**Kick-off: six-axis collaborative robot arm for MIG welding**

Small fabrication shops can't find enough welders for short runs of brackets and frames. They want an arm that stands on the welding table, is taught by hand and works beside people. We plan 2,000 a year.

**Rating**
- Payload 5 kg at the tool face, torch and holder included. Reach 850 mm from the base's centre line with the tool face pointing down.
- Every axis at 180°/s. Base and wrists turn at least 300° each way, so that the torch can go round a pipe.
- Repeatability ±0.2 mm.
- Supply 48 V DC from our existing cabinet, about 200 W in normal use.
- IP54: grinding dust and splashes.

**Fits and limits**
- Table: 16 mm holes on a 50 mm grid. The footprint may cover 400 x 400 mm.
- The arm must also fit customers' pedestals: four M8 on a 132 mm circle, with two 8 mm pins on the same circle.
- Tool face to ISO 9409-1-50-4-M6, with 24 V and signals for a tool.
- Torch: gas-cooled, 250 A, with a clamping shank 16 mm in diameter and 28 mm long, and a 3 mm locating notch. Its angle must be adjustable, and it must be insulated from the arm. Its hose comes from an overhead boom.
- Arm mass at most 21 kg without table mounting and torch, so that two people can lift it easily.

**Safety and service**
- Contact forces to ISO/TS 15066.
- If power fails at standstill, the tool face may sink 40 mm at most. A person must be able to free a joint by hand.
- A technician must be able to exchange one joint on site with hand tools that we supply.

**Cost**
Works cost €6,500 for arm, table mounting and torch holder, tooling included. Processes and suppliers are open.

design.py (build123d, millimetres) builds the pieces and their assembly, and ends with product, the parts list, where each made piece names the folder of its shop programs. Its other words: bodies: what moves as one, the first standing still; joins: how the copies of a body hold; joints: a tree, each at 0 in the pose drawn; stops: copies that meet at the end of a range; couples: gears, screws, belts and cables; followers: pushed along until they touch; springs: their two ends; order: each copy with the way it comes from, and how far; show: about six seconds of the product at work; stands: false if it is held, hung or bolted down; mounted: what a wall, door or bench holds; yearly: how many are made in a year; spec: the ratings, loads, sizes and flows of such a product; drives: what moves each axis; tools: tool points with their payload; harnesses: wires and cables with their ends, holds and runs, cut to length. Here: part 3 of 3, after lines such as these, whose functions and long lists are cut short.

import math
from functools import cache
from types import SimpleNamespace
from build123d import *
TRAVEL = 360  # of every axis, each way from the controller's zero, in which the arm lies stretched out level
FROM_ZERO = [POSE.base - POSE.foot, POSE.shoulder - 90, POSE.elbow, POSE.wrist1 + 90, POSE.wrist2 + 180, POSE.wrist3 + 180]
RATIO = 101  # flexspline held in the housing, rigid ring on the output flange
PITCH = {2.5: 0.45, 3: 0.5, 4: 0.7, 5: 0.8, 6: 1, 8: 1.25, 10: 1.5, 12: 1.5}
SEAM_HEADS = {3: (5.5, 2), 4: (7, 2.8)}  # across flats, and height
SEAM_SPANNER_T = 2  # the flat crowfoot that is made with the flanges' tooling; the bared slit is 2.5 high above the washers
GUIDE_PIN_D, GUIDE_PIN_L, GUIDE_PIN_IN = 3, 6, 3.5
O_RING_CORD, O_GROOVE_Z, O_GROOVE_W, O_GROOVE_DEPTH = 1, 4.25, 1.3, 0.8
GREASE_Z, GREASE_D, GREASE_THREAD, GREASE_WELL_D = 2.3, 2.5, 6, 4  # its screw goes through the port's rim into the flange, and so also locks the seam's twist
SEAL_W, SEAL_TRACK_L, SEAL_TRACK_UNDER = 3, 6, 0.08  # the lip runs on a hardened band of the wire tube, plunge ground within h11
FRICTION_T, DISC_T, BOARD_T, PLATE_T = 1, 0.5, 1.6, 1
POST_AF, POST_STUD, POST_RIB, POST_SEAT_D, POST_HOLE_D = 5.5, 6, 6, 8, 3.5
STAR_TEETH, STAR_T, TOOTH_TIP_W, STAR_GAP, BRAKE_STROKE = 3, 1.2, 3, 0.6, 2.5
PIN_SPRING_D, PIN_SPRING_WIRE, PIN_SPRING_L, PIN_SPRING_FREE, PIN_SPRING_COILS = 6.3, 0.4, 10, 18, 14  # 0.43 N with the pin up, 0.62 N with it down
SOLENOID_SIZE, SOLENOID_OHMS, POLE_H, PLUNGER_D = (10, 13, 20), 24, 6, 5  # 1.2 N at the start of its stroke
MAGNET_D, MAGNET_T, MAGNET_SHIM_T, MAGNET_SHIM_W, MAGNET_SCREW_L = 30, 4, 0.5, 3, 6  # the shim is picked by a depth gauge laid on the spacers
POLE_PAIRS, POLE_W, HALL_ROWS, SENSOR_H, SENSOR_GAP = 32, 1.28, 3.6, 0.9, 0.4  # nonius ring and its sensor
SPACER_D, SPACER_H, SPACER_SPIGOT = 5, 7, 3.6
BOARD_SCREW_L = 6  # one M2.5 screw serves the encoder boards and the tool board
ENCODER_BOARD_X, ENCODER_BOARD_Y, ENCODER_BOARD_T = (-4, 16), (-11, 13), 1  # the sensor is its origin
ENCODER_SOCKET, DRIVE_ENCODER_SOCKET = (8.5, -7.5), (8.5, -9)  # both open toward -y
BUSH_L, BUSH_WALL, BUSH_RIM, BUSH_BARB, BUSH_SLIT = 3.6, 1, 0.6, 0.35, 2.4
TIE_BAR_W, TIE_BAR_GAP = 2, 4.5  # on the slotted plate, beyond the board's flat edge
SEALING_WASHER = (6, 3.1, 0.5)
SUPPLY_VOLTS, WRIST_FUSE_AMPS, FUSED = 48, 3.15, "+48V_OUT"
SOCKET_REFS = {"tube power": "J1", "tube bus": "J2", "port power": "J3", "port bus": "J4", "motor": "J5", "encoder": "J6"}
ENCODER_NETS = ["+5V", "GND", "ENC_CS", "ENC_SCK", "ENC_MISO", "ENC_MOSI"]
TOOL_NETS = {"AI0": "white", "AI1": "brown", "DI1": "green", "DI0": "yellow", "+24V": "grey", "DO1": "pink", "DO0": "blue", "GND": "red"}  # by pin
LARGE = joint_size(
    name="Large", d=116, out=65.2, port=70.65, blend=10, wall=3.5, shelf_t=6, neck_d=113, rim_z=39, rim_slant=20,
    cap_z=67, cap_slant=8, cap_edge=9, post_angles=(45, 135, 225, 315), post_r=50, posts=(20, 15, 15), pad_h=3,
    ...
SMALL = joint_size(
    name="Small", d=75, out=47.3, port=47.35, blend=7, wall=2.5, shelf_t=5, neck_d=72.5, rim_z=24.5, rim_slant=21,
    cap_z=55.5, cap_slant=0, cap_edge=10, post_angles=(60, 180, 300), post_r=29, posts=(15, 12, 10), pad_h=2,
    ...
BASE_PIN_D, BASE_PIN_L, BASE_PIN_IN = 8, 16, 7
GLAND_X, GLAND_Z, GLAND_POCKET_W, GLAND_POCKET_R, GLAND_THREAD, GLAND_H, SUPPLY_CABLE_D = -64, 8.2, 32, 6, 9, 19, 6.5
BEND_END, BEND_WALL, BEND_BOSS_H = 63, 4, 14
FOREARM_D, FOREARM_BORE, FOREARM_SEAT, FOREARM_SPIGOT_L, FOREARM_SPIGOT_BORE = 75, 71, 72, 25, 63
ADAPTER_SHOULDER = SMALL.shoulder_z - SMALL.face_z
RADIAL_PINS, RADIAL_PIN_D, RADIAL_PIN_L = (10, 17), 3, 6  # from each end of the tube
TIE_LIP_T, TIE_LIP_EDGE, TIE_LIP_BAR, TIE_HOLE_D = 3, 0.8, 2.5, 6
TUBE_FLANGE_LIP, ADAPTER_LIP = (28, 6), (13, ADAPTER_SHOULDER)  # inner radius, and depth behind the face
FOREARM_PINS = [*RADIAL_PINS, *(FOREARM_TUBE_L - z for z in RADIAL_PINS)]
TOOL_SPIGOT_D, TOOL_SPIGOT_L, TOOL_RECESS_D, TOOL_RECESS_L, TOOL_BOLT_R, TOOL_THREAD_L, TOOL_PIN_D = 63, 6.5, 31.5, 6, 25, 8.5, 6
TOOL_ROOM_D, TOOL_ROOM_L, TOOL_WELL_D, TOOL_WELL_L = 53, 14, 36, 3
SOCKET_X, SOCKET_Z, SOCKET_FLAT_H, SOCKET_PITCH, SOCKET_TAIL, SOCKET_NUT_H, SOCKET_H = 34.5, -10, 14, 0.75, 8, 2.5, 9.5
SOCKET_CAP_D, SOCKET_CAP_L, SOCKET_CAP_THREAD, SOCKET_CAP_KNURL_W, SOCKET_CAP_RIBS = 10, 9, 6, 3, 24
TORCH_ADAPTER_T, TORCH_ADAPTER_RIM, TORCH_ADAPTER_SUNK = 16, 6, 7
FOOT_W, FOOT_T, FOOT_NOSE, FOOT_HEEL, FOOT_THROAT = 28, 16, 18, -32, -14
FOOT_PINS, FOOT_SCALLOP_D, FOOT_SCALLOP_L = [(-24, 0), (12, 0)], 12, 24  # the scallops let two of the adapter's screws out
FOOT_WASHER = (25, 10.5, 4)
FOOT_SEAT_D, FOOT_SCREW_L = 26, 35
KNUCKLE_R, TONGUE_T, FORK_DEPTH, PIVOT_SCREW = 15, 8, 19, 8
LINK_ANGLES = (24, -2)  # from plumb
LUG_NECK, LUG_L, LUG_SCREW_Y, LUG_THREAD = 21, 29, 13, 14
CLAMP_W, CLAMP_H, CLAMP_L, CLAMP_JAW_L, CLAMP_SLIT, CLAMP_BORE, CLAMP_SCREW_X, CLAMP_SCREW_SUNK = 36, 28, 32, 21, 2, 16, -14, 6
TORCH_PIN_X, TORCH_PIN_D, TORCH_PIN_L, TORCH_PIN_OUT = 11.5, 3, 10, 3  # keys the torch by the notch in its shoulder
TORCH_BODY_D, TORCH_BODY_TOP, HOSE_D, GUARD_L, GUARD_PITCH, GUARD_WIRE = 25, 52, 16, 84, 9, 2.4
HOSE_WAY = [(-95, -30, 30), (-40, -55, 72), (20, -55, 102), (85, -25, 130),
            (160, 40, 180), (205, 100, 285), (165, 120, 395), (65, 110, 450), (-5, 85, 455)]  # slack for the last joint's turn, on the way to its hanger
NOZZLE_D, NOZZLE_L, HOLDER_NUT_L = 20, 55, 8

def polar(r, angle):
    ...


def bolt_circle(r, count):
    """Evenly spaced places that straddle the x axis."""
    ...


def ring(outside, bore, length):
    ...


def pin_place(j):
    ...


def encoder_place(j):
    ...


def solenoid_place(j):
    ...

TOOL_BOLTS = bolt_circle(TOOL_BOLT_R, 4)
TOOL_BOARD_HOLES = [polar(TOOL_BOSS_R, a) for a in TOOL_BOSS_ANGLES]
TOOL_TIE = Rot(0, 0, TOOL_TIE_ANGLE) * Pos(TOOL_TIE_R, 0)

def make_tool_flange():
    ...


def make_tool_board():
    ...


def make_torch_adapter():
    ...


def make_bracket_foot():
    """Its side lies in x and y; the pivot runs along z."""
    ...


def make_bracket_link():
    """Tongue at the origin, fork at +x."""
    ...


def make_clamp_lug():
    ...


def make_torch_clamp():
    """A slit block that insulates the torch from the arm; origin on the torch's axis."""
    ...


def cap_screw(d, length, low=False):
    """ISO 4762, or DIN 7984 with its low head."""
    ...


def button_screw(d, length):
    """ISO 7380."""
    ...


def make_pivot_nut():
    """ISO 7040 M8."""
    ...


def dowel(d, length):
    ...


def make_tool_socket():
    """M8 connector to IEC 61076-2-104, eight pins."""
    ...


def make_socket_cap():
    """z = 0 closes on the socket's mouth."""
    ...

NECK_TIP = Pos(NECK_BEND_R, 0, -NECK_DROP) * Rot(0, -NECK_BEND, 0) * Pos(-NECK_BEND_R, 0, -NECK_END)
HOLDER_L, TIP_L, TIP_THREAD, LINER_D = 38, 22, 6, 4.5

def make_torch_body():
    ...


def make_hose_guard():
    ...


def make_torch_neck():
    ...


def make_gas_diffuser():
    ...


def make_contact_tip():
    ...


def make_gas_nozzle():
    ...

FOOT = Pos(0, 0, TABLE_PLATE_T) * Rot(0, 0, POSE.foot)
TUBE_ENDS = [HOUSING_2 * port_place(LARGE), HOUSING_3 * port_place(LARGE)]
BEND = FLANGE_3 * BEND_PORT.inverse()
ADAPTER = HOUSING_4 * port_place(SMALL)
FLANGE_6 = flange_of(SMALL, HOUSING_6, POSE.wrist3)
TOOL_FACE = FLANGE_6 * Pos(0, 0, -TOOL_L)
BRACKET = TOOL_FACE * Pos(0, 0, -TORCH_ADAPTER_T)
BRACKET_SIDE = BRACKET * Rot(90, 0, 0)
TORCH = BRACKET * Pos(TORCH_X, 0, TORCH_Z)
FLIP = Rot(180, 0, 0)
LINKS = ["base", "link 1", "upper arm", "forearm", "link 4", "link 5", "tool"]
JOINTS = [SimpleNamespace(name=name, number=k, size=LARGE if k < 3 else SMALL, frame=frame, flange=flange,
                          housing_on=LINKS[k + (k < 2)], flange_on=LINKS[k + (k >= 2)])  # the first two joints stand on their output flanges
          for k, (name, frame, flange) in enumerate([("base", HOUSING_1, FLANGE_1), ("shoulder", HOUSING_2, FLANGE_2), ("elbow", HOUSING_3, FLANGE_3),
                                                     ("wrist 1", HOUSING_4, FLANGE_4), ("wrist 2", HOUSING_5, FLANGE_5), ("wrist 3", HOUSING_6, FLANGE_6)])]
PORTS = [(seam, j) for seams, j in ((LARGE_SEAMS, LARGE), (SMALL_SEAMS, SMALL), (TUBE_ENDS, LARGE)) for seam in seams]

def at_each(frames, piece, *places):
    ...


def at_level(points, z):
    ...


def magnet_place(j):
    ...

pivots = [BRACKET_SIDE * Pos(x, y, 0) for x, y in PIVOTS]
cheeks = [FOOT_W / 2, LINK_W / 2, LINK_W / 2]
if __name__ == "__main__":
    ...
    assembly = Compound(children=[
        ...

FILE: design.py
        *at_each([ADAPTER * Pos(0.1 - FOREARM_D / 2, 0, ADAPTER_SHOULDER + z) for z in FOREARM_PINS], dowel(RADIAL_PIN_D, RADIAL_PIN_L), Rot(0, 90, 0)),  # Radial pin

        FLANGE_6 * make_tool_flange(),  # Tool flange-1
        FLANGE_6 * Pos(0, 0, -TOOL_ROOM_L) * make_tool_board(),  # Tool board-1
        *at_each([FLANGE_6], cap_screw(2.5, BOARD_SCREW_L), *at_level(TOOL_BOARD_HOLES, BOARD_T - TOOL_ROOM_L)),  # Tool board screw
        FLANGE_6 * Pos(SOCKET_X, 0, SOCKET_Z) * Rot(0, 90, 30) * make_tool_socket(),  # Tool socket-1
        FLANGE_6 * Pos(SOCKET_X + SOCKET_H, 0, SOCKET_Z) * Rot(0, 90, 0) * make_socket_cap(),  # Socket cap-1

        BRACKET * make_torch_adapter(),  # Torch adapter-1
        *at_each([BRACKET * p for p in at_level(TOOL_BOLTS, TORCH_ADAPTER_SUNK)], cap_screw(6, 16), FLIP),  # Adapter screw
        *at_each([BRACKET * Pos(TOOL_BOLT_R, 0, TORCH_ADAPTER_T), *[BRACKET * Pos(at) for at in FOOT_PINS]], dowel(TOOL_PIN_D, 2 * TOOL_PIN_D), -TOOL_PIN_D),  # Adapter pin
        BRACKET_SIDE * make_bracket_foot(),  # Bracket foot-1
        BRACKET * Pos(0, 0, -FOOT_T) * FLIP * ring(*FOOT_WASHER),  # Foot washer-1
        BRACKET * Pos(0, 0, -FOOT_T - FOOT_WASHER[2]) * FLIP * cap_screw(10, FOOT_SCREW_L, low=True),  # Foot screw-1
        *at_each([p * Rot(0, 0, -90 - a) for p, a in zip(pivots, LINK_ANGLES)], make_bracket_link(), 0),  # Bracket link
        pivots[2] * make_clamp_lug(),  # Clamp lug-1
        pivots[0] * FLIP * Pos(0, 0, cheeks[0]) * button_screw(PIVOT_SCREW, 40),  # Foot pivot screw-1
        *at_each(pivots[1:], button_screw(PIVOT_SCREW, 35), FLIP * Pos(0, 0, cheeks[1])),  # Link pivot screw
        *at_each([p * Pos(0, 0, z) for p, z in zip(pivots, cheeks)], ring(16, 8.4, 1.6), 0),  # Pivot washer
        *at_each([p * Pos(0, 0, z) for p, z in zip(pivots, cheeks)], make_pivot_nut(), 1.6),  # Pivot nut
        TORCH * make_torch_clamp(),  # Torch clamp-1
        TORCH * Pos(TORCH_PIN_X, 0, CLAMP_H / 2 + TORCH_PIN_OUT - TORCH_PIN_L) * dowel(TORCH_PIN_D, TORCH_PIN_L),  # Torch pin-1
        *at_each([pivots[2] * Pos(-LUG_NECK, 0, side * LUG_SCREW_Y) for side in (1, -1)], cap_screw(5, 20), Rot(0, 90, 0)),  # Lug screw
        TORCH * Pos(CLAMP_SCREW_X, CLAMP_W / 2 - CLAMP_SCREW_SUNK, 0) * Rot(-90, 0, 0) * cap_screw(5, 30),  # Clamp screw-1
        TORCH * make_torch_body(),  # Torch body-1
        TORCH * Pos(0, 0, TORCH_BODY_TOP) * make_hose_guard(),  # Hose guard-1
        TORCH * make_torch_neck(),  # Torch neck-1
        TORCH * NECK_TIP * make_gas_diffuser(),  # Gas diffuser-1
        TORCH * NECK_TIP * Pos(0, 0, -HOLDER_L) * make_contact_tip(),  # Contact tip-1
        TORCH * NECK_TIP * Pos(0, 0, -HOLDER_NUT_L) * make_gas_nozzle(),  # Gas nozzle-1
    ])


# ================================================================ the product
def spot(frame, x=0, y=0, z=0):
    return [round(v, 3) for v in (frame * Pos(x, y, z)).position]


def way(frame, x=0, y=0, z=0):
    return [round(v, 6) for v in ((frame * Pos(x, y, z)).position - frame.position).normalized()]


def copies(name, count=1, lot=0):
    return [f"{name}-{lot * count + k + 1}" for k in range(count)]


def own(m, name, count=1):
    """A joint's copies of a piece of its size."""
    return copies(f"{m.size.name} {name}", count, m.number % 3)


def shared(m, name, count=1):
    """A joint's copies of a piece that both sizes use."""
    return copies(name, count, m.number)


def each(m, *names):
    return [copy for name in names for copy in own(m, name)]


def on_cap(m, name):
    before = sum(len(k.size.post_angles) for k in JOINTS[:m.number])
    return [f"{name}-{before + k + 1}" for k in range(len(m.size.post_angles))]


def on_port(port):
    """The sealing washer and the grease screw of a port."""
    return [f"Sealing washer-{sum(len(m.size.post_angles) for m in JOINTS) + port + 1}", f"Grease screw-{port + 1}"]


def guide_pin(m):
    return copies("Guide pin", 1, m.number + 2 * (m.size is SMALL))


def made(name, material, finish, **more):
    return {name: {"folder": name.lower().replace(" ", "_"), "material": material, "finish": finish, **more}}


def bought(name, what, material=None, finish=None, grams=None, **more):
    return {name: {key: v for key, v in dict(bought=what, material=material, finish=finish, grams=grams, **more).items() if v is not None}}


def thread(male, d, start, end, at=(0, 0), pitch=None):
    return {"male": male, "d": d, "pitch": pitch or PITCH[d], "from": [*at, start], "to": [*at, end]}


ALUMINIUM, HARD_ALUMINIUM, GREY, BLUE, BRIGHT = "aluminium 6061-T6", "aluminium 7075-T6", "#5c5e63 paint", "#8fb4cc plastic", "aluminium"
CATALOGUE = {  # what is bought for each size, with the grams of its parts
    "Large": dict(gear=(130, 110, 540, 530), motor=("1.4 N m", 164, 168, 120), bearing=("thin section bearing 30 x 42 x 7, radial, 2.9 kN", 10.2, 14.8),
                  preload=("6004, 41.6 x 35 x 0.5, 30 N", 1.56), clip=3.16, clutch=(155, 66, 2.3), friction=4, seal=0.6, disc=1, magnet=7, bush=0.4),
    "Small": dict(gear=(30, 35, 210, 175), motor=("0.42 N m", 69, 43, 49), bearing=("BEARING 6803", None, None),
                  preload=("6000, 25.6 x 21.4 x 0.3, 18 N", 0.37), clip=0.83, clutch=(30, 18, 0.35), friction=1.4, seal=0.3, disc=0.5, magnet=8, bush=0.25)}

def joint_pieces(j):
    n, c = j.name, SimpleNamespace(**CATALOGUE[j.name])
    gear = f"strain wave reducer, hat type with crossed roller bearing, size {j.gear}, 100:1"
    motor = f"frameless torque motor {j.stator_d} x {j.stack_l}, bore {j.rotor_bore}, {c.motor[0]}"
    pieces = [
        made(f"{n} housing", "aluminium A380", GREY),
        made(f"{n} cap", "ABS", BLUE),
        made(f"{n} cap gasket", "foam", "black rubber"),
        made(f"{n} slide ring", "PTFE", "white plastic"),
        made(f"{n} flat ring", "rubber NBR", "black rubber"),
        made(f"{n} output flange", ALUMINIUM, BRIGHT),
        made(f"{n} wire tube", "steel C45", "blackened steel"),
        made(f"{n} motor shaft", "alloy steel 42CrMo4", "steel"),
        made(f"{n} bearing plate", ALUMINIUM, BRIGHT),
        made(f"{n} brake star", "steel C45", "blackened steel"),
        made(f"{n} brake pin", "alloy steel 42CrMo4", "steel"),
        made(f"{n} code hub", ALUMINIUM, BRIGHT),
        made(f"{n} drive board", "FR4", "green plastic"),
        made(f"{n} slotted plate", "aluminium 5052-H32", BRIGHT),
        bought(f"{n} wave generator", gear, "steel", "steel", c.gear[0]),
        bought(f"{n} flexspline", gear, "steel", "steel", c.gear[1]),
        bought(f"{n} output bearing", gear, "steel", "blackened steel", c.gear[2]),
        bought(f"{n} rigid ring", gear, "steel", "steel", c.gear[3],
               threads=[thread(False, j.screw, 0, j.flange_screw_l - 1, at) for at in bolt_circle(j.flange_screw_r, j.flange_screws)]),
        bought(f"{n} stator", motor, "steel", "steel", c.motor[1]),
        bought(f"{n} windings", motor, "copper", "copper", c.motor[2]),
        bought(f"{n} rotor", motor, "steel", "nickel", c.motor[3]),
        bought(f"{n} bearing inner ring", c.bearing[0], "steel", "steel", c.bearing[1]),
        bought(f"{n} bearing outer ring", c.bearing[0], "steel", "steel", c.bearing[2]),
        bought(f"{n} preload washer", f"wave spring washer for bearing {c.preload[0]}", "spring steel", "blackened steel", c.preload[1], flexible=True),
        bought(f"{n} shaft seal", f"rotary shaft seal {j.tube_d} x {j.seal_d} x {SEAL_W}", "rubber NBR", "black rubber", c.seal),
        bought(f"{n} gear screw", f"ISO4762 M{j.screw}x{j.gear_screw_l}"),
        bought(f"{n} flange screw", f"ISO4762 M{j.screw}x{j.flange_screw_l}"),
        bought(f"{n} seam screw", f"hexagon screw M{j.screw} x {j.seam_screw_l} with captive washer, class 10.9", "steel", "zinc steel",
               threads=[thread(True, j.screw, 0, 0.5 - j.seam_screw_l)]),
        bought(f"{n} O-ring", f"ORING {j.neck_d - 2 * O_RING_CORD}x{O_RING_CORD}", "rubber NBR", "black rubber"),
        bought(f"{n} circlip", f"shaft circlip DIN 471 {j.shaft_d} x {j.clip_t}, groove {j.clip_groove} x {j.clip_t + 0.1}", "spring steel", "blackened steel", c.clip, flexible=True),
        bought(f"{n} friction washer", f"clutch plate {j.friction_d} x {j.shaft_d} x {FRICTION_T}, {j.shaft_flats} across flats, steel with a dry lining, friction 0.35 to 0.45", "steel", "#5a4636 plastic", c.friction),
        bought(f"{n} brake wave washer", "gap-type wave spring washer {} x {} x {}, {} N as fitted, {} N/mm".format(*j.clutch_spring[:3], *c.clutch[:2]), "spring steel", "blackened steel", c.clutch[2], flexible=True),
        bought(f"{n} code disc", f"reflective code disc with an index mark, {j.disc_d} x {j.disc_bore} x {DISC_T}", ALUMINIUM, "chrome", c.disc),  # it grows with its hub when warm
        bought(f"{n} magnet shim", f"shim ring DIN 988 {j.tube_seat} x {j.tube_seat + 2 * MAGNET_SHIM_W} x {MAGNET_SHIM_T}", "steel", "steel"),
        bought(f"{n} magnet ring", f"nonius magnet ring on a hub, {POLE_PAIRS} pole pairs, for an absolute encoder, {MAGNET_D} x {j.tube_seat} x {MAGNET_T}", ALUMINIUM, "black paint", c.magnet,
               threads=[thread(False, 2.5, 0, 0) | {"from": [MAGNET_D / 2, 0, MAGNET_T / 2], "to": [j.tube_seat / 2 - 0.2, 0, MAGNET_T / 2]}]),
        bought(f"{n} tube bush", f"slit polymer clip bush {j.tube_d} x {j.tube_d + 2 * BUSH_WALL} x {BUSH_L}", "acetal (POM)", "black plastic", c.bush),
        bought(f"{n} mouth bush", "push-in cable bushing with a rounded mouth, {} x {} x {}, rim {}".format(*j.mouth_bush), "acetal (POM)", "black plastic"),
        bought(f"{n} grommet", "rubber grommet for a {0} mm hole, {0} x {1}, 1 mm panel".format(*j.grommet), "rubber EPDM", "black rubber"),
        *[bought(f"{n} {level} standoff", f"male-female hexagon standoff M3 x {length} + {POST_STUD}, {POST_AF} across flats, zinc-plated steel", "free-cutting steel 11SMnPb30", "zinc steel", round(0.2 * length, 1),
                 threads=[thread(True, 3, -0.75, -POST_STUD), thread(False, 3, length, length - POST_STUD)]) for level, length in zip(("board", "plate", "cap"), j.posts)]]
    return {name: piece for entry in pieces for name, piece in entry.items()}


SOLENOID_UNIT = f"open-frame push solenoid with solder pins, {SOLENOID_OHMS} ohms, 12 V at 10% duty and 0.6 W to hold, 1.2 N at {BRAKE_STROKE} mm stroke"
TORCH_UNIT = "gas-cooled MIG machine torch, 250 A"
TORCH_PARTS = ["Torch body-1", "Hose guard-1", "Torch neck-1", "Gas diffuser-1", "Contact tip-1", "Gas nozzle-1"]
PIECES = {
    **joint_pieces(LARGE), **joint_pieces(SMALL),
    **{key: v for name in ("Mounting plate", "Base", "Upper tube flange", "Upper tube", "Forearm tube", "Wrist adapter", "Tool flange", "Torch adapter")
       for key, v in made(name, ALUMINIUM, BRIGHT).items()},
    **{key: v for name in ("Bracket foot", "Bracket link", "Clamp lug") for key, v in made(name, HARD_ALUMINIUM, BRIGHT).items()},
    **made("Elbow bend", "aluminium A356", GREY),
    **made("Pin spring", "stainless steel 304", "stainless steel"),
    **made("Encoder board", "FR4", "green plastic"),
    **made("Tool board", "FR4", "green plastic"),
    **made("Torch clamp", "phenolic laminate", "#26211e plastic"),
    **bought("Base bolt", "ISO4762 M8x25", finish="zinc steel"),
    **bought("Base pin", f"ISO2338 {BASE_PIN_D}x{BASE_PIN_L}"),
    **bought("Cable gland", "brass EMC cable gland M12 x 1.5, cable 3 to 6.5 mm, IP68", "brass", "nickel", 15, threads=[thread(True, 12, 0, -6)]),
    **bought("Earth screw", "ISO7380 M6x10"),
    **bought("Grease screw", f"ISO7380 M3x{GREASE_THREAD}", finish="stainless steel"),
    **bought("Guide pin", f"ISO2338 {GUIDE_PIN_D}x{GUIDE_PIN_L}"),
    **bought("Solenoid", SOLENOID_UNIT, "steel", "zinc steel", 10),
    **bought("Solenoid plunger", SOLENOID_UNIT, "steel", "nickel", 2.7),
    **bought("Encoder spacer", f"solder-in spacer M2.5 x {SPACER_H}", "steel", "zinc steel", 0.7, threads=[thread(False, 2.5, SPACER_H, 0.2 - BOARD_T)]),
    **bought("Encoder screw", f"ISO4762 M2.5x{BOARD_SCREW_L}"),
    **bought("Magnet screw", f"ISO4026 M2.5x{MAGNET_SCREW_L}"),
    **bought("Sealing washer", "nylon sealing washer {1} x {0} x {2}".format(*SEALING_WASHER), "PA6", "white plastic"),
    **bought("Cap screw", "ISO4762 M3x8", finish="stainless steel"),
    **bought("Tube screw", "ISO4762 M4x16", finish="zinc steel"),
    **bought("Radial pin", f"ISO2338 {RADIAL_PIN_D}x{RADIAL_PIN_L}", finish="blackened steel"),
    **bought("Tool board screw", f"ISO4762 M2.5x{BOARD_SCREW_L}"),
    **bought("Tool socket", "M8 panel connector, 8 pins, 30 V 1.5 A, IP67, with leads", "brass", "nickel", 5,
             threads=[thread(True, 8, 0, -SOCKET_TAIL, pitch=SOCKET_PITCH), thread(True, 8, SOCKET_NUT_H, SOCKET_H, pitch=1)]),
    **bought("Socket cap", "knurled dust cap for an M8 connector", "brass", "nickel", threads=[thread(False, 8, -SOCKET_CAP_THREAD, 0, pitch=1)]),
    **bought("Adapter screw", "ISO4762 M6x16"),
    **bought("Adapter pin", f"ISO2338 {TOOL_PIN_D}x{2 * TOOL_PIN_D}"),
    **bought("Foot washer", "heavy washer DIN 7349, {} x {} x {}".format(*FOOT_WASHER), "steel", "zinc steel", 12.7),
    **bought("Foot screw", f"low head cap screw DIN 7984 M10 x {FOOT_SCREW_L}", "steel", "blackened steel", 28, threads=[thread(True, 10, 0, -FOOT_SCREW_L)]),
    **bought("Foot pivot screw", "ISO7380 M8x40"),
    **bought("Link pivot screw", "ISO7380 M8x35"),
    **bought("Pivot washer", "ISO7089 M8"),
    **bought("Pivot nut", "ISO7040 M8"),
    **bought("Lug screw", "ISO4762 M5x20"),
    **bought("Clamp screw", "ISO4762 M5x30"),
    **bought("Torch pin", f"ISO2338 {TORCH_PIN_D}x{TORCH_PIN_L}"),
    **bought("Torch body", TORCH_UNIT, "PA6", "black plastic", 160),
    **bought("Hose guard", TORCH_UNIT, "spring steel", "blackened steel", 21),
    **bought("Torch neck", TORCH_UNIT, "brass", "brass", 120),
    **bought("Gas diffuser", TORCH_UNIT, "brass", "brass", 42),
    **bought("Contact tip", TORCH_UNIT, "copper", "copper", 10),
    **bought("Gas nozzle", TORCH_UNIT, "copper", "copper", 50),
}

BODIES = {
    "base": ["Mounting plate-1", "Base-1", *copies("Base bolt", 4), *copies("Base pin", 2), "Cable gland-1", "Earth screw-1"],
    "link 1": [],
    "upper arm": ["Upper tube-1", *copies("Upper tube flange", 2), *copies("Tube screw", 20), "Large O-ring-4", "Large O-ring-5", "Guide pin-4", "Guide pin-5", *on_port(7), *on_port(8)],
    "forearm": ["Elbow bend-1", "Forearm tube-1", "Wrist adapter-1", *copies("Radial pin", 4), *copies("Small seam screw", 10, 3), "Guide pin-9", *on_port(6),
                "Small O-ring-4", "Small slide ring-4", "Small flat ring-4"],
    "link 4": [],
    "link 5": [],
    "tool": ["Tool flange-1", "Tool board-1", *copies("Tool board screw", 3), "Tool socket-1", "Socket cap-1", "Torch adapter-1", *copies("Adapter screw", 4), *copies("Adapter pin", 3),
             "Bracket foot-1", "Foot washer-1", "Foot screw-1", *copies("Bracket link", 2), "Clamp lug-1", "Foot pivot screw-1", *copies("Link pivot screw", 2), *copies("Pivot washer", 3),
             *copies("Pivot nut", 3), "Torch clamp-1", "Torch pin-1", *copies("Lug screw", 2), "Clamp screw-1", *TORCH_PARTS],
}
JOINS = [  # glue is epoxy in the forearm and on the stators, the foam's own adhesive back on the caps, and retaining compound on the other round seats
    *[[pin, "Mounting plate-1", "press"] for pin in copies("Base pin", 2)],
    *[[pin, seat, "press"] for pin, seat in zip(copies("Guide pin", 9), ["Base-1", "Large housing-1", "Elbow bend-1", "Large housing-2", "Large housing-3",
                                                                         "Small housing-2", "Small housing-3", "Tool flange-1", "Small housing-1"])],
    *[[flange, "Upper tube-1", "weld"] for flange in copies("Upper tube flange", 2)],  # TIG, all round, before anodising
    ["Forearm tube-1", "Elbow bend-1", "glue"], ["Wrist adapter-1", "Forearm tube-1", "glue"],
    *[[pin, seat, "press"] for lot, seat in enumerate(("Wrist adapter-1", "Elbow bend-1")) for pin in copies("Radial pin", 2, lot)],
    *[[pin, "Torch adapter-1", "press"] for pin in copies("Adapter pin", 3)], ["Torch pin-1", "Torch clamp-1", "press"], ["Torch body-1", "Torch clamp-1", "clamp"],
]
AXES, COUPLES, DRIVES, FOLLOWERS, STOPS, SPRINGS = [], [], [], [], [], []
for m in JOINTS:
    j, posts = m.size, len(m.size.post_angles)
    rotor_body, star_body, pin_body, plunger_body = (f"{m.name} {what}" for what in ("rotor", "brake star", "brake pin", "plunger"))
    BODIES[m.housing_on] += [
        *each(m, "housing", "stator", "windings", "preload washer", "bearing plate", "flexspline", "output bearing", "slide ring", "flat ring", "drive board",
              "slotted plate", "tube bush", "grommet", "cap gasket", "cap"),
        *own(m, "bearing outer ring", 2), *own(m, "gear screw", j.gear_screws), *own(m, "board standoff", posts), *own(m, "plate standoff", posts), *own(m, "cap standoff", 2),
        *shared(m, "Pin spring"), *shared(m, "Solenoid"), *shared(m, "Encoder spacer", 2), *shared(m, "Encoder board"), *shared(m, "Encoder screw", 2),
        *on_cap(m, "Sealing washer"), *on_cap(m, "Cap screw")]
    BODIES[m.flange_on] += [*each(m, "rigid ring", "output flange", "wire tube", "mouth bush", "O-ring", "magnet shim", "magnet ring"), *own(m, "flange screw", j.flange_screws), *own(m, "seam screw", 10),
                            *on_port(m.number), *shared(m, "Magnet screw"), *guide_pin(m)]
    BODIES[rotor_body] = [*each(m, "motor shaft", "rotor", "shaft seal", "wave generator", "brake wave washer", "code hub", "code disc"),
                          *own(m, "bearing inner ring", 2), *own(m, "circlip", 2), *own(m, "friction washer", 2)]
    BODIES[star_body], BODIES[pin_body], BODIES[plunger_body] = own(m, "brake star"), own(m, "brake pin"), shared(m, "Solenoid plunger")
    JOINS += [[*each(m, a, b), how] for a, b, how in (
        ("stator", "housing", "glue"), ("rotor", "motor shaft", "glue"), ("code hub", "motor shaft", "glue"), ("code disc", "code hub", "glue"), ("wire tube", "output flange", "glue"),
        ("wave generator", "motor shaft", "press"), ("shaft seal", "motor shaft", "press"), ("mouth bush", "wire tube", "press"),
        ("tube bush", "drive board", "snap"), ("grommet", "slotted plate", "snap"), ("cap gasket", "cap", "glue"))]
    JOINS += [[race, *own(m, "motor shaft"), "press"] for race in own(m, "bearing inner ring", 2)] + [[own(m, "bearing outer ring", 2)[1], *own(m, "housing"), "glue"]]
    JOINS += [[copy, *own(m, "drive board"), "solder"] for copy in shared(m, "Solenoid") + shared(m, "Encoder spacer", 2)]
    axis, pin = dict(at=spot(m.frame), axis=way(m.frame, z=1)), m.frame * pin_place(j)
    AXES += [dict(name=m.name, type="hinge", on=LINKS[m.number], moves=LINKS[m.number + 1], range=[side * TRAVEL - FROM_ZERO[m.number] for side in (-1, 1)], **axis),
             dict(name=rotor_body, type="hinge", on=m.housing_on, moves=rotor_body, **axis),
             # each joint's slip torque is tried at assembly: 190 to 265 N m (wrists 19 to 32), 1.7 times its rated load or more and under the gear's momentary 284 (54);
             # it is tried again at each greasing, and the plates are renewed under 1.5 times that load
             dict(name=star_body, type="hinge", on=rotor_body, moves=star_body, **axis, holds_by=[own(m, "friction washer", 2)[1], *own(m, "brake star")]),
             # the arm is under power: the plunger holds the pin down against its spring
             *[dict(name=body, type="slide", on=m.housing_on, moves=body, at=at, axis=axis["axis"], range=[0, BRAKE_STROKE])
               for body, at in ((pin_body, spot(pin)), (plunger_body, spot(m.frame * solenoid_place(j), z=j.board_top)))]]
    stands_on_flange = m.flange_on == LINKS[m.number]
    COUPLES += [dict(follows=rotor_body, drive=m.name, ratio=-RATIO if stands_on_flange else RATIO, unit=True,
                     between=each(m, "wave generator", "flexspline" if stands_on_flange else "rigid ring"))]
    DRIVES += [dict(joint=m.name, by=each(m, "stator", "rotor"), rated=j.rated, peak=j.peak, speed=180, brake=True)]
    FOLLOWERS += [dict(joint=pin_body, between=BODIES[pin_body] + BODIES[plunger_body], toward=1)]
    STOPS += [dict(joint=plunger_body, at=end, between=BODIES[plunger_body] + shared(m, "Solenoid")) for end in (0, BRAKE_STROKE)]
    SPRINGS += [{"copy": shared(m, "Pin spring")[0], "from": [m.housing_on, spot(pin, z=-PIN_SPRING_L)], "to": [pin_body, spot(pin)]}]


# ---------------------------------------------------------------- order of assembly
def put(what, frame, travel, x=0, y=0, z=0, **more):
    return {"put": what, "from": way(frame, x, y, z), "travel": travel, **more}


def group(name, first, *steps):
    return {"group": name, "steps": [{"put": first}, *steps]}


def ready_port(seam, pin, screws):
    """The guide pin and the ten screws go into the port first, the screws two turns short of their seat."""
    return [put(pin, seam, 10, z=1), put(screws, seam, 25, z=1)]


def grease_screw(port):
    return [put([copy], PORTS[port][0], 10, x=-1) for copy in on_port(port)]


def twist_home(name, port, side):
    """Heads through the keyholes, then a twist. side is 1 if the flange is brought to the screws, -1 the other way round.
    Meanwhile the flat ring is rolled up on the housing and the slide ring pushed back on its neck, which bares the slit.
    Through that the ten screws are tightened: 3.7 kN each holds 280 N m by friction (wrists 2.2 kN and 100 N m).
    Only then are the rings seated, and the grease screw locks the twist."""
    seam, j = PORTS[port]
    tighten = (f"tighten the ten seam screws crosswise from the guide pin, to {j.seam_torque / 2:g} and then {j.seam_torque:g} N m, "
               f"with the {SEAM_HEADS[j.screw][0]:g} mm seam spanner, {SEAM_SPANNER_T} mm thick, square to a torque wrench; seat both rings")
    return [put([f"@{name}"], seam, 40, z=side, turn={"at": spot(seam), "axis": way(seam, z=1), "angle": -side * j.twist}, then=tighten), *grease_screw(port)]


def build_joint(m, *port):
    # Every screw inside a joint goes in with thread locker.
    j, posts = m.size, len(m.size.post_angles)
    front, rear = ([inner, outer] for inner, outer in zip(own(m, "bearing inner ring", 2), own(m, "bearing outer ring", 2)))
    clips, washers = own(m, "circlip", 2), own(m, "friction washer", 2)

    def from_output(*lots): return [put(what, m.frame, 140, z=-1) for what in lots]
    def from_cap(*lots): return [put(what, m.frame, 100, z=1) for what in lots]

    return [
        group(f"{m.name} shaft", own(m, "motor shaft"), *from_cap(own(m, "rotor"), rear),
              *from_output(front, own(m, "shaft seal"), own(m, "preload washer"), own(m, "bearing plate"))),
        group(f"{m.name} output", own(m, "output flange"), *from_cap(own(m, "wire tube")), *from_output(own(m, "mouth bush"), own(m, "O-ring"))),
        group(f"{m.name} board", own(m, "drive board"), *from_cap(shared(m, "Solenoid") + shared(m, "Solenoid plunger"), shared(m, "Encoder spacer", 2), own(m, "tube bush"))),
        group(f"{m.name} plate", own(m, "slotted plate"), *from_cap(own(m, "grommet"))),
        group(f"{m.name} joint", own(m, "housing"),
              *from_output(each(m, "stator", "windings"), [f"@{m.name} shaft"], each(m, "flexspline", "output bearing", "rigid ring", "wave generator"),
                           own(m, "gear screw", j.gear_screws), own(m, "flat ring"), own(m, "slide ring"), [f"@{m.name} output"], own(m, "flange screw", j.flange_screws)),
              *from_cap(clips[:1], washers[:1], own(m, "brake star"), washers[1:], own(m, "brake wave washer"), clips[1:], shared(m, "Pin spring"), own(m, "brake pin"),
                        own(m, "code hub"), own(m, "code disc"), own(m, "board standoff", posts), [f"@{m.name} board"], own(m, "plate standoff", posts), own(m, "magnet shim"), own(m, "magnet ring")),
              put(shared(m, "Magnet screw"), m.frame * magnet_place(j), 8, x=1),
              *from_cap(shared(m, "Encoder board"), shared(m, "Encoder screw", 2), [f"@{m.name} plate"], own(m, "cap standoff", 2)),
              *port)]


def seam_of(m):
    return ready_port(m.flange, guide_pin(m), own(m, "seam screw", 10))


def tube_screws(end):
    """Five come in from each side of the tube."""
    return [{"put": copies("Tube screw", 5, 2 * end + k), "path": [[25 * v for v in way(TUBE_ENDS[end], z=1)], [80 * v for v in way(TUBE_ENDS[end], y=side, z=1)]]}
            for k, side in enumerate((1, -1))]


def pivot(k, screw):
    return [put([screw], BRACKET_SIDE, 50, z=-1), put([f"Pivot washer-{k}"], BRACKET_SIDE, 20, z=1), put([f"Pivot nut-{k}"], BRACKET_SIDE, 20, z=1)]


J1, J2, J3, J4, J5, J6 = JOINTS
ORDER = [
    {"put": ["Mounting plate-1"]}, put(copies("Base pin", 2), FOOT, 20, z=1),
    group("base", ["Base-1"], put(["Cable gland-1"], FOOT, 30, x=-1), put(["Earth screw-1"], FOOT, 20, x=1), *seam_of(J1)),
    put(["@base"], FOOT, 40, z=1), put(copies("Base bolt", 4), FOOT, 50, z=1),
    *build_joint(J1, *seam_of(J2)), *twist_home("base joint", 0, 1),
    *build_joint(J2, put(["Guide pin-4"], TUBE_ENDS[0], 10, z=1)), *twist_home("shoulder joint", 1, 1),
    group("upper tube", ["Upper tube-1"], *[put([f"{name}-{k + first}"], end, 30, z=-1) for name, first in (("Upper tube flange", 1), ("Large O-ring", 4)) for k, end in enumerate(TUBE_ENDS)]),
    put(["@upper tube"], TUBE_ENDS[0], 30, z=1), *tube_screws(0), *grease_screw(7),
    *build_joint(J3, put(["Guide pin-5"], TUBE_ENDS[1], 10, z=1)),
    put(["@elbow joint"], TUBE_ENDS[1], 30, z=-1), *tube_screws(1), *grease_screw(8),
    group("forearm", ["Elbow bend-1"], put(["Forearm tube-1"], ADAPTER, 40, z=-1), put(["Wrist adapter-1"], ADAPTER, 40, z=-1), put(copies("Radial pin", 4), ADAPTER, 12, x=-1),
          *[put([f"Small {name}-4"], ADAPTER, 30, z=-1) for name in ("flat ring", "slide ring", "O-ring")], *seam_of(J3)),
    *twist_home("forearm", 2, -1),
    *build_joint(J4, *ready_port(ADAPTER, ["Guide pin-9"], copies("Small seam screw", 10, 3))), *twist_home("wrist 1 joint", 6, -1),
    *build_joint(J5, *seam_of(J4)), *twist_home("wrist 2 joint", 3, -1),
    *build_joint(J6, *seam_of(J5)), *twist_home("wrist 3 joint", 4, -1),
    group("tool flange", ["Tool flange-1"], put(["Tool board-1"], FLANGE_6, 30, z=1), put(copies("Tool board screw", 3), FLANGE_6, 30, z=1),
          *[put([name], FLANGE_6, 20, x=1) for name in ("Tool socket-1", "Socket cap-1")], *seam_of(J6)),
    *twist_home("tool flange", 5, -1),
    *[group(f"{m.name} cap", own(m, "cap"), put(own(m, "cap gasket"), m.frame, 20, z=-1)) for m in JOINTS],
    *[put(what, m.frame, 60, z=1) for m in JOINTS for what in ([f"@{m.name} cap"], on_cap(m, "Sealing washer"), on_cap(m, "Cap screw"))],
    group("torch adapter", ["Torch adapter-1"], put(["Adapter pin-1"], BRACKET, 20, z=1), put(["Adapter pin-2", "Adapter pin-3"], BRACKET, 20, z=-1)),
    *[put(what, BRACKET, 40, z=-1) for what in (["@torch adapter"], copies("Adapter screw", 4), ["Bracket foot-1"], ["Foot washer-1"], ["Foot screw-1"], ["Bracket link-1"])],
    *pivot(1, "Foot pivot screw-1"), put(["Bracket link-2"], BRACKET, 40, z=-1), *pivot(2, "Link pivot screw-1"),
    group("clamp", ["Torch clamp-1"], put(["Torch pin-1"], TORCH, 20, z=1), put(["Clamp lug-1"], TORCH, 20, x=1), put(copies("Lug screw", 2), TORCH, 60, x=1)),
    put(["@clamp"], BRACKET, 40, z=-1), *pivot(3, "Link pivot screw-2"),
    put(TORCH_PARTS[:2], TORCH, 30, z=1), put(TORCH_PARTS[2:], TORCH, 30, z=-1), put(["Clamp screw-1"], TORCH, 40, y=1),  # the neck screws into the body
]


# ---------------------------------------------------------------- wiring
# 48 V comes from the control cabinet (left out), through its 8 A slow fuse and a resistor that first charges the DC links, and runs from drive board to drive board on red and black wires.
#   The controller shares the power: 350 W for the whole arm, 600 W for seconds, so that no joint gives full torque at full speed.
# The stop button slows the arm, then two contactors in the cabinet cut this rail and lay a braking resistor across it, so that turning motors cannot hold it up.
#   Under 39 V each board's 12 V converter shuts itself off: gate driver and solenoid go dead, and the brake pin springs in whatever the firmware does.
# The gland earths the arm by the supply cable's screen; the screw opposite takes a bonding strap.
# RS-485 runs beside the 48 V on a black and white pair and ends in 120 ohms on the tool board.
# Each drive board makes 12 V, 0.6 A (gate driver; brake solenoid by Q7, 0.5 A to pull in and 30% duty to hold), from that 5 V (both encoders),
#   and from that 3.3 V, 0.25 A (controller, bus).
#   Motor: three half bridges and the motor leads; 9 A, and 12.5 A at peak, in the large joints; 1.5 and 3.7 A in the small. Output encoder: SPI by the encoder lead.
# Joint zero and commutation are stored against the code disc's index. The magnet ring only tells which of the 101 motor turns it is, and may err by 1.7 degrees.
#   At power-up test pulses find the rotor's poles; the brake is then lifted, and the motor turns on to the index, half a turn at most.
# Each wire set is threaded down its wire tube on the bench, with the joint at the middle of its travel, and is drawn through the next port before that seam is closed.
#   The grommet and a tie grip it on the two sides of the joint, so that the twist stays between them and off the crimps.
#   All are fine-stranded torsion wire in PTFE, three to a pole where the current is high. Each set bears over 540 degrees each way from hold to hold;
#   the short ones bear 380 (shoulder) and 360 (wrists) on their stretch along the axis alone.
#   The elbow's set is tied into the upper tube on the bench; the forearm's tie is closed through the adapter's mouth, before the first wrist goes on.
# The torch hose brings wire, gas and welding current from the welding set; the clamp insulates the torch from the arm.
PAIRS = {"power": [("+48V", "red"), ("GND", "black")], "bus": [("BUS_A", "white"), ("BUS_B", "black")]}
WIRE_SETS = {  # by the board they feed: lengths from hold to hold; number, size and summed amps of each pole's wires
    "base": ([232], 3, "0.25 mm2", 7.5), "shoulder": ([178], 3, "0.25 mm2", 7.5), "elbow": ([85, 295, 85], 3, "0.25 mm2", 7.5), "wrist 1": ([500, 65], 1, "AWG20", 3.7),
    "wrist 2": ([139], 1, "AWG26", 2.6), "wrist 3": ([139], 1, "AWG26", 1.5), "tool": ([135], 1, "AWG26", 0.4)}
ENCODER_LEAD_L, SOCKET_LEAD_L, HOSE_L = 18, 19, 870
KEYED = "by length: the tube's tails reach only their own sockets"
TOOL_TAILS = (17, 20)  # power and bus pair from their parting to the plug
TOOL_LOOP = [(8, 3, 2.5), (6, 12, 4.5), (-4, 8, 7)]  # from the tie
BASE_LOOP = [(-17, 6), (2, 22), (23, 13), (18, -1)]  # slack in the base for the first joint's turn
TIED_OFF = 2  # from a tie lip's edge to the middle of its wires
CABLE_END_X, GRIP_X, JACKET_END_X = -185, GLAND_X - GLAND_H / 2, -35


def lead(name, after, start, end, length, points, wires):
    return dict(name=name, after=after, ends={"from": start, "to": end}, runs=[["from", length, *points, "to"]],
                wires=[[net, f"from.{pin}", f"to.{pin}", *more] for pin, (net, *more) in enumerate(wires, 1)])


def socket(m, name, **more):
    return {"board": own(m, "drive board")[0], "ref": SOCKET_REFS[name], **more}


def twisted(*via):
    return {"via": list(via), "cover": "twisted"}


def pair_wires(name):
    """Pair, pole, number in that pole, net, size and current of the wires that feed a joint."""
    return [(kind, pole, k, net, f"{size} PTFE flex {colour}", amps / count) for kind, count, size, amps in (("power", *WIRE_SETS[name][1:]), ("bus", 1, "AWG26", 0.1))
            for pole, (net, colour) in enumerate(PAIRS[kind]) for k in range(1, count + 1)]


def contact(end, kind, pole, k):
    return f"{end.name} {kind}.{pole * end.pins[kind] + k}"


def tails(name, plugs, power_pins, hold, lengths, bows, onward, after=None):
    """One end of a wire set: the bundle parts at its hold, and each pair bows over to its plug. onward: the bundle's way from there."""
    late = {"after": after} if after else {}
    return SimpleNamespace(name=name, onward=onward, pins={"power": power_pins, "bus": 1},
                           ends={f"{name} {kind}": plug | late for kind, plug in zip(PAIRS, plugs)}, holds={name: hold | late},
                           runs=[twisted(name, length, *bow, f"{name} {kind}") for kind, length, bow in zip(PAIRS, lengths, bows)])


def tube_tails(name, m, after=None):
    """Through the grommet and down the wire tube; the plugs go on once the wires are threaded."""
    j = m.size
    return tails(name, [socket(m, f"tube {kind}", fitted_in_place=True, keyed=KEYED) for kind in PAIRS], j.power_pins,
                 {"by": own(m, "grommet")[0], "at": spot(m.frame, z=j.plate_z + PLATE_T / 2), "along": way(m.frame, z=1)}, j.tube_tails,
                 [[spot(m.frame, x / 2, y / 2, j.plate_top + j.tail_rise)] for x, y in (j.sockets[f"tube {kind}"] for kind in PAIRS)],
                 [spot(m.frame, z=j.board_z), spot(m.frame, z=j.gear_z)], after)


def port_tails(name, m, after=None):
    """Aslant over the slotted plate's bar, past the board's flat edge, and down the channel to the middle of the port."""
    j = m.size
    rise = j.board_flat + TIE_BAR_GAP / 2
    return tails(name, [socket(m, f"port {kind}", fitted_in_place=True, keyed=KEYED) for kind in PAIRS], j.power_pins,
                 {"tie": own(m, "slotted plate")[0], "at": spot(m.frame, rise, 0, j.plate_z + PLATE_T / 2), "along": way(m.frame, y=0.7, z=1)}, j.port_tails,
                 [[spot(m.frame, (x + rise) / 2, y / 2, j.plate_top + j.tail_rise)] for x, y in (j.sockets[f"port {kind}"] for kind in PAIRS)],
                 [spot(m.frame, j.barrel_r - j.wall, -3, j.star_z + 8), spot(m.frame, j.port_face - 4, 0, 3)], after)


def tool_tails(name):
    """Half a loop under the wire tube, then a tie through the tool board."""
    tie = FLANGE_6 * TOOL_TIE * Pos(0, 0, BOARD_T - TOOL_ROOM_L)
    return tails(name, [{"board": "Tool board-1", "ref": ref} for ref in ("J1", "J2")], 1, {"tie": "Tool board-1", "at": spot(tie, z=1.7), "along": way(tie, x=-1)}, TOOL_TAILS, [[], []],
                 [spot(tie, *p) for p in TOOL_LOOP])


def lip_tie(copy, frame, lip, **more):
    """Aslant over the lip's edge."""
    return {"tie": copy, "at": spot(frame, TIED_OFF - lip[0], 0, lip[1] + TIE_LIP_T / 2), "along": way(frame, y=1, z=1), **more}


def wire_set(name, after, near, far, between=(), ties=()):
    renamed = {"+48V": f"{FUSED}>+48V"} if name in ("wrist 2", "wrist 3", "tool") else {}
    holds = {f"tie {k + 1}": tie for k, tie in enumerate(ties)}
    stops, via = [near.name, *holds], []
    for stop, length in zip(stops, WIRE_SETS[name][0]):
        via += [stop, length, *[*near.onward, *between] * (stop == near.name)]
    return dict(name=f"{name} wires", after=after, ends=near.ends | far.ends, holds=near.holds | holds | far.holds,
                runs=[*near.runs, twisted(*via, *far.onward[::-1], far.name), *far.runs],
                wires=[[renamed.get(net, net), contact(near, kind, pole, k), contact(far, kind, pole, k), *more] for kind, pole, k, net, *more in pair_wires(name)])


def motor_leads(m):
    j, out = m.size, m.frame * Rot(0, 0, m.size.lead_angle)
    start, level, notch = j.stator_d / 2 - j.stator_rim, j.stack_top + 0.5 * j.winding_h, j.board_r - 0.35 * j.lead_slot
    crest = (Vector(polar(notch, j.lead_angle)) + Vector(j.sockets["motor"])) / 2
    return lead(f"{m.name} motor", own(m, "plate standoff", len(j.post_angles))[0],
                {"on": own(m, "windings")[0], "by": "lead", "at": spot(out, start, 0, level), "out": way(out, x=1), "row": way(out, y=1), "pitch": 0.2 * j.lead_slot}, socket(m, "motor"),
                j.motor_lead_l, [spot(out, notch, 0, level + 9), spot(out, notch, 0, j.plate_z), spot(m.frame, crest.X, crest.Y, j.cap_z - 12)],
                [(f"MOTOR_{phase}", f"AWG{j.motor_wire} PTFE {colour}", j.motor_amps) for phase, colour in zip("UVW", ("red", "white", "black"))])


def encoder_lead(m):
    loop = spot(m.frame * encoder_place(m.size), ENCODER_SOCKET[0], ENCODER_BOARD_Y[0] - 8, m.size.board_top + SPACER_H - 1)
    return lead(f"{m.name} encoder", shared(m, "Encoder screw", 2)[0], socket(m, "encoder"), {"board": shared(m, "Encoder board")[0], "ref": "J1"}, ENCODER_LEAD_L, [loop],
                [(net, f"AWG30 PTFE {colour}", 0.1) for net, colour in zip(ENCODER_NETS, ("red", "black", "white", "yellow", "green", "blue"))])


BASE_TAILS = tube_tails("far", J1, "@base joint")

SUPPLY = dict(
    name="supply cable", after="@base",
    ends={"cabinet": {"by": "open", "at": spot(FOOT, CABLE_END_X, 0, SUPPLY_CABLE_D / 2 + 0.5), "out": way(FOOT, x=1)},
          "jacket": {"by": "strip", "at": spot(FOOT, JACKET_END_X, 0, GLAND_Z), "along": way(FOOT, x=1)}, **BASE_TAILS.ends},
    holds={"gland": {"by": "Cable gland-1", "at": spot(FOOT, GRIP_X, 0, GLAND_Z), "along": way(FOOT, x=1)}, **BASE_TAILS.holds},
    runs=[["cabinet", GRIP_X - CABLE_END_X + 0.5, "gland", JACKET_END_X - GRIP_X, "jacket"],
          twisted("jacket", *WIRE_SETS["base"][0], *[spot(FOOT, *p, GLAND_Z) for p in BASE_LOOP], *BASE_TAILS.onward[::-1], "far"), *BASE_TAILS.runs],
    cables=[{"kind": "6x0.25 + 2x0.14 screened cable", "d": SUPPLY_CABLE_D, "from": "cabinet", "to": "jacket",
             "cores": [[net, str(core), str(core), size, amps] for core, (*_, net, size, amps) in enumerate(pair_wires("base"), 1)]}],
    wires=[[net, f"jacket.{core}", contact(BASE_TAILS, kind, pole, k), *more] for core, (kind, pole, k, net, *more) in enumerate(pair_wires("base"), 1)])
# No such hose follows every axis through two turns: with the torch on, the program keeps within the boom's reach
HOSE = dict(
    name="torch hose",
    ends={"torch": {"on": "Torch body-1", "by": "mould", "at": spot(TORCH, z=TORCH_BODY_TOP + GUARD_L), "out": way(TORCH, z=1)},
          "welder": {"by": "open", "body": "link 5", "at": spot(BRACKET, *HOSE_WAY[-1]), "out": way(BRACKET, *(Vector(HOSE_WAY[-2]) - Vector(HOSE_WAY[-1])))}},
    runs=[["torch", HOSE_L, *[spot(BRACKET, *p) for p in HOSE_WAY[:-1]], "welder"]],
    cables=[{"kind": "black rubber torch hose with wire liner and copper strands", "d": HOSE_D, "from": "torch", "to": "welder"}])
HARNESSES = [
    SUPPLY, HOSE, *map(motor_leads, JOINTS), *map(encoder_lead, JOINTS),
    wire_set("shoulder", "@shoulder plate", port_tails("near", J1, "@shoulder joint"), tube_tails("far", J2)),
    wire_set("elbow", "Large O-ring-5", port_tails("near", J2, "@upper tube"), port_tails("far", J3, "@elbow joint"),
             ties=[lip_tie(flange, end, TUBE_FLANGE_LIP) for flange, end in zip(copies("Upper tube flange", 2), TUBE_ENDS)]),
    wire_set("wrist 1", "@elbow plate", tube_tails("near", J3), port_tails("far", J4, "@wrist 1 joint"), [spot(BEND, 8, 0, 18), spot(BEND, BEND_END)],
             [lip_tie("Wrist adapter-1", ADAPTER, ADAPTER_LIP, after="@forearm")]),
    wire_set("wrist 2", "@wrist 1 plate", tube_tails("near", J4), port_tails("far", J5, "@wrist 2 joint")),
    wire_set("wrist 3", "@wrist 2 plate", tube_tails("near", J5), port_tails("far", J6, "@wrist 3 joint")),
    wire_set("tool", "Tool board-1", tube_tails("near", J6, "@tool flange"), tool_tails("far")),
    lead("tool socket", "Tool socket-1", {"on": "Tool socket-1", "by": "lead", "at": spot(FLANGE_6, SOCKET_X - SOCKET_TAIL, 0, SOCKET_Z), "out": way(FLANGE_6, x=-1), "row": way(FLANGE_6, y=1), "pitch": 0.75},
            {"board": "Tool board-1", "ref": "J3"}, SOCKET_LEAD_L, [], [(net, f"AWG30 PTFE {colour}", 0.6) for net, colour in TOOL_NETS.items()])]


# ---------------------------------------------------------------- a welding cycle
def waypoint(seconds, *angles, **more):
    return {"move": {m.name: angle for m, angle in zip(JOINTS, angles)}, "seconds": seconds, **more}


SHOW = [
    waypoint(0.6, 3.5, -8.5, 13, 0, -4, 1.5, steady=True), waypoint(0.6, 8, -13.5, 20.5, -2.5, -8, 2, steady=True),  # a straight seam of 220 mm
    waypoint(0.7, 13.5, -21.5, -1.5, -29.5, -26, 37), waypoint(1, 62.5, -31.5, 47.5, 20.5, -11.5, 1.5),  # up, and over to the second fixture
    waypoint(0.6, 61, -25.5, 38.5, 10.5, -13.5, 34, steady=True), waypoint(0.6, 61.5, -17.5, 26, 0, -12, 63.5, steady=True),  # round a pipe stub
    waypoint(0.8, 43, -3.5, -23, -26.5, -2, 37), waypoint(1, 0, 0, 0, 0, 0, 0),  # back to the start
    {"move": {f"{m.name} plunger": BRAKE_STROKE for m in JOINTS}, "seconds": 0.2}]  # and the brakes go in

product = {
    "name": "Six-axis collaborative welding arm, 5 kg, 850 mm",
    "yearly": 2000,
    "pieces": PIECES,
    "bodies": BODIES,
    "joins": JOINS,
    "joints": AXES,
    "couples": COUPLES,
    "drives": DRIVES,
    "followers": FOLLOWERS,
    "stops": STOPS,
    "springs": SPRINGS,
    "tools": [{"on": "Tool flange-1", "at": spot(TOOL_FACE), "payload_kg": 5}],  # bracket and torch count toward these 5 kg
    "order": ORDER,
    "harnesses": HARNESSES,
    "show": SHOW,
    "stands": False,
    "mounted": ["Mounting plate-1"],  # by four of the welding table's clamping bolts
    "spec": {"grams": 27300,  # the arm's 18.4 kg, the plate's 7.7 and 1.2 for bracket and torch
             "volts": 48, "watts": 200, "ip": 54, "loads": [{"on": "Tool flange-1", "newtons": 49}], "mates": [["Tool flange-1", "PCD 50"], ["Base-1", "PCD 132"]]},
}
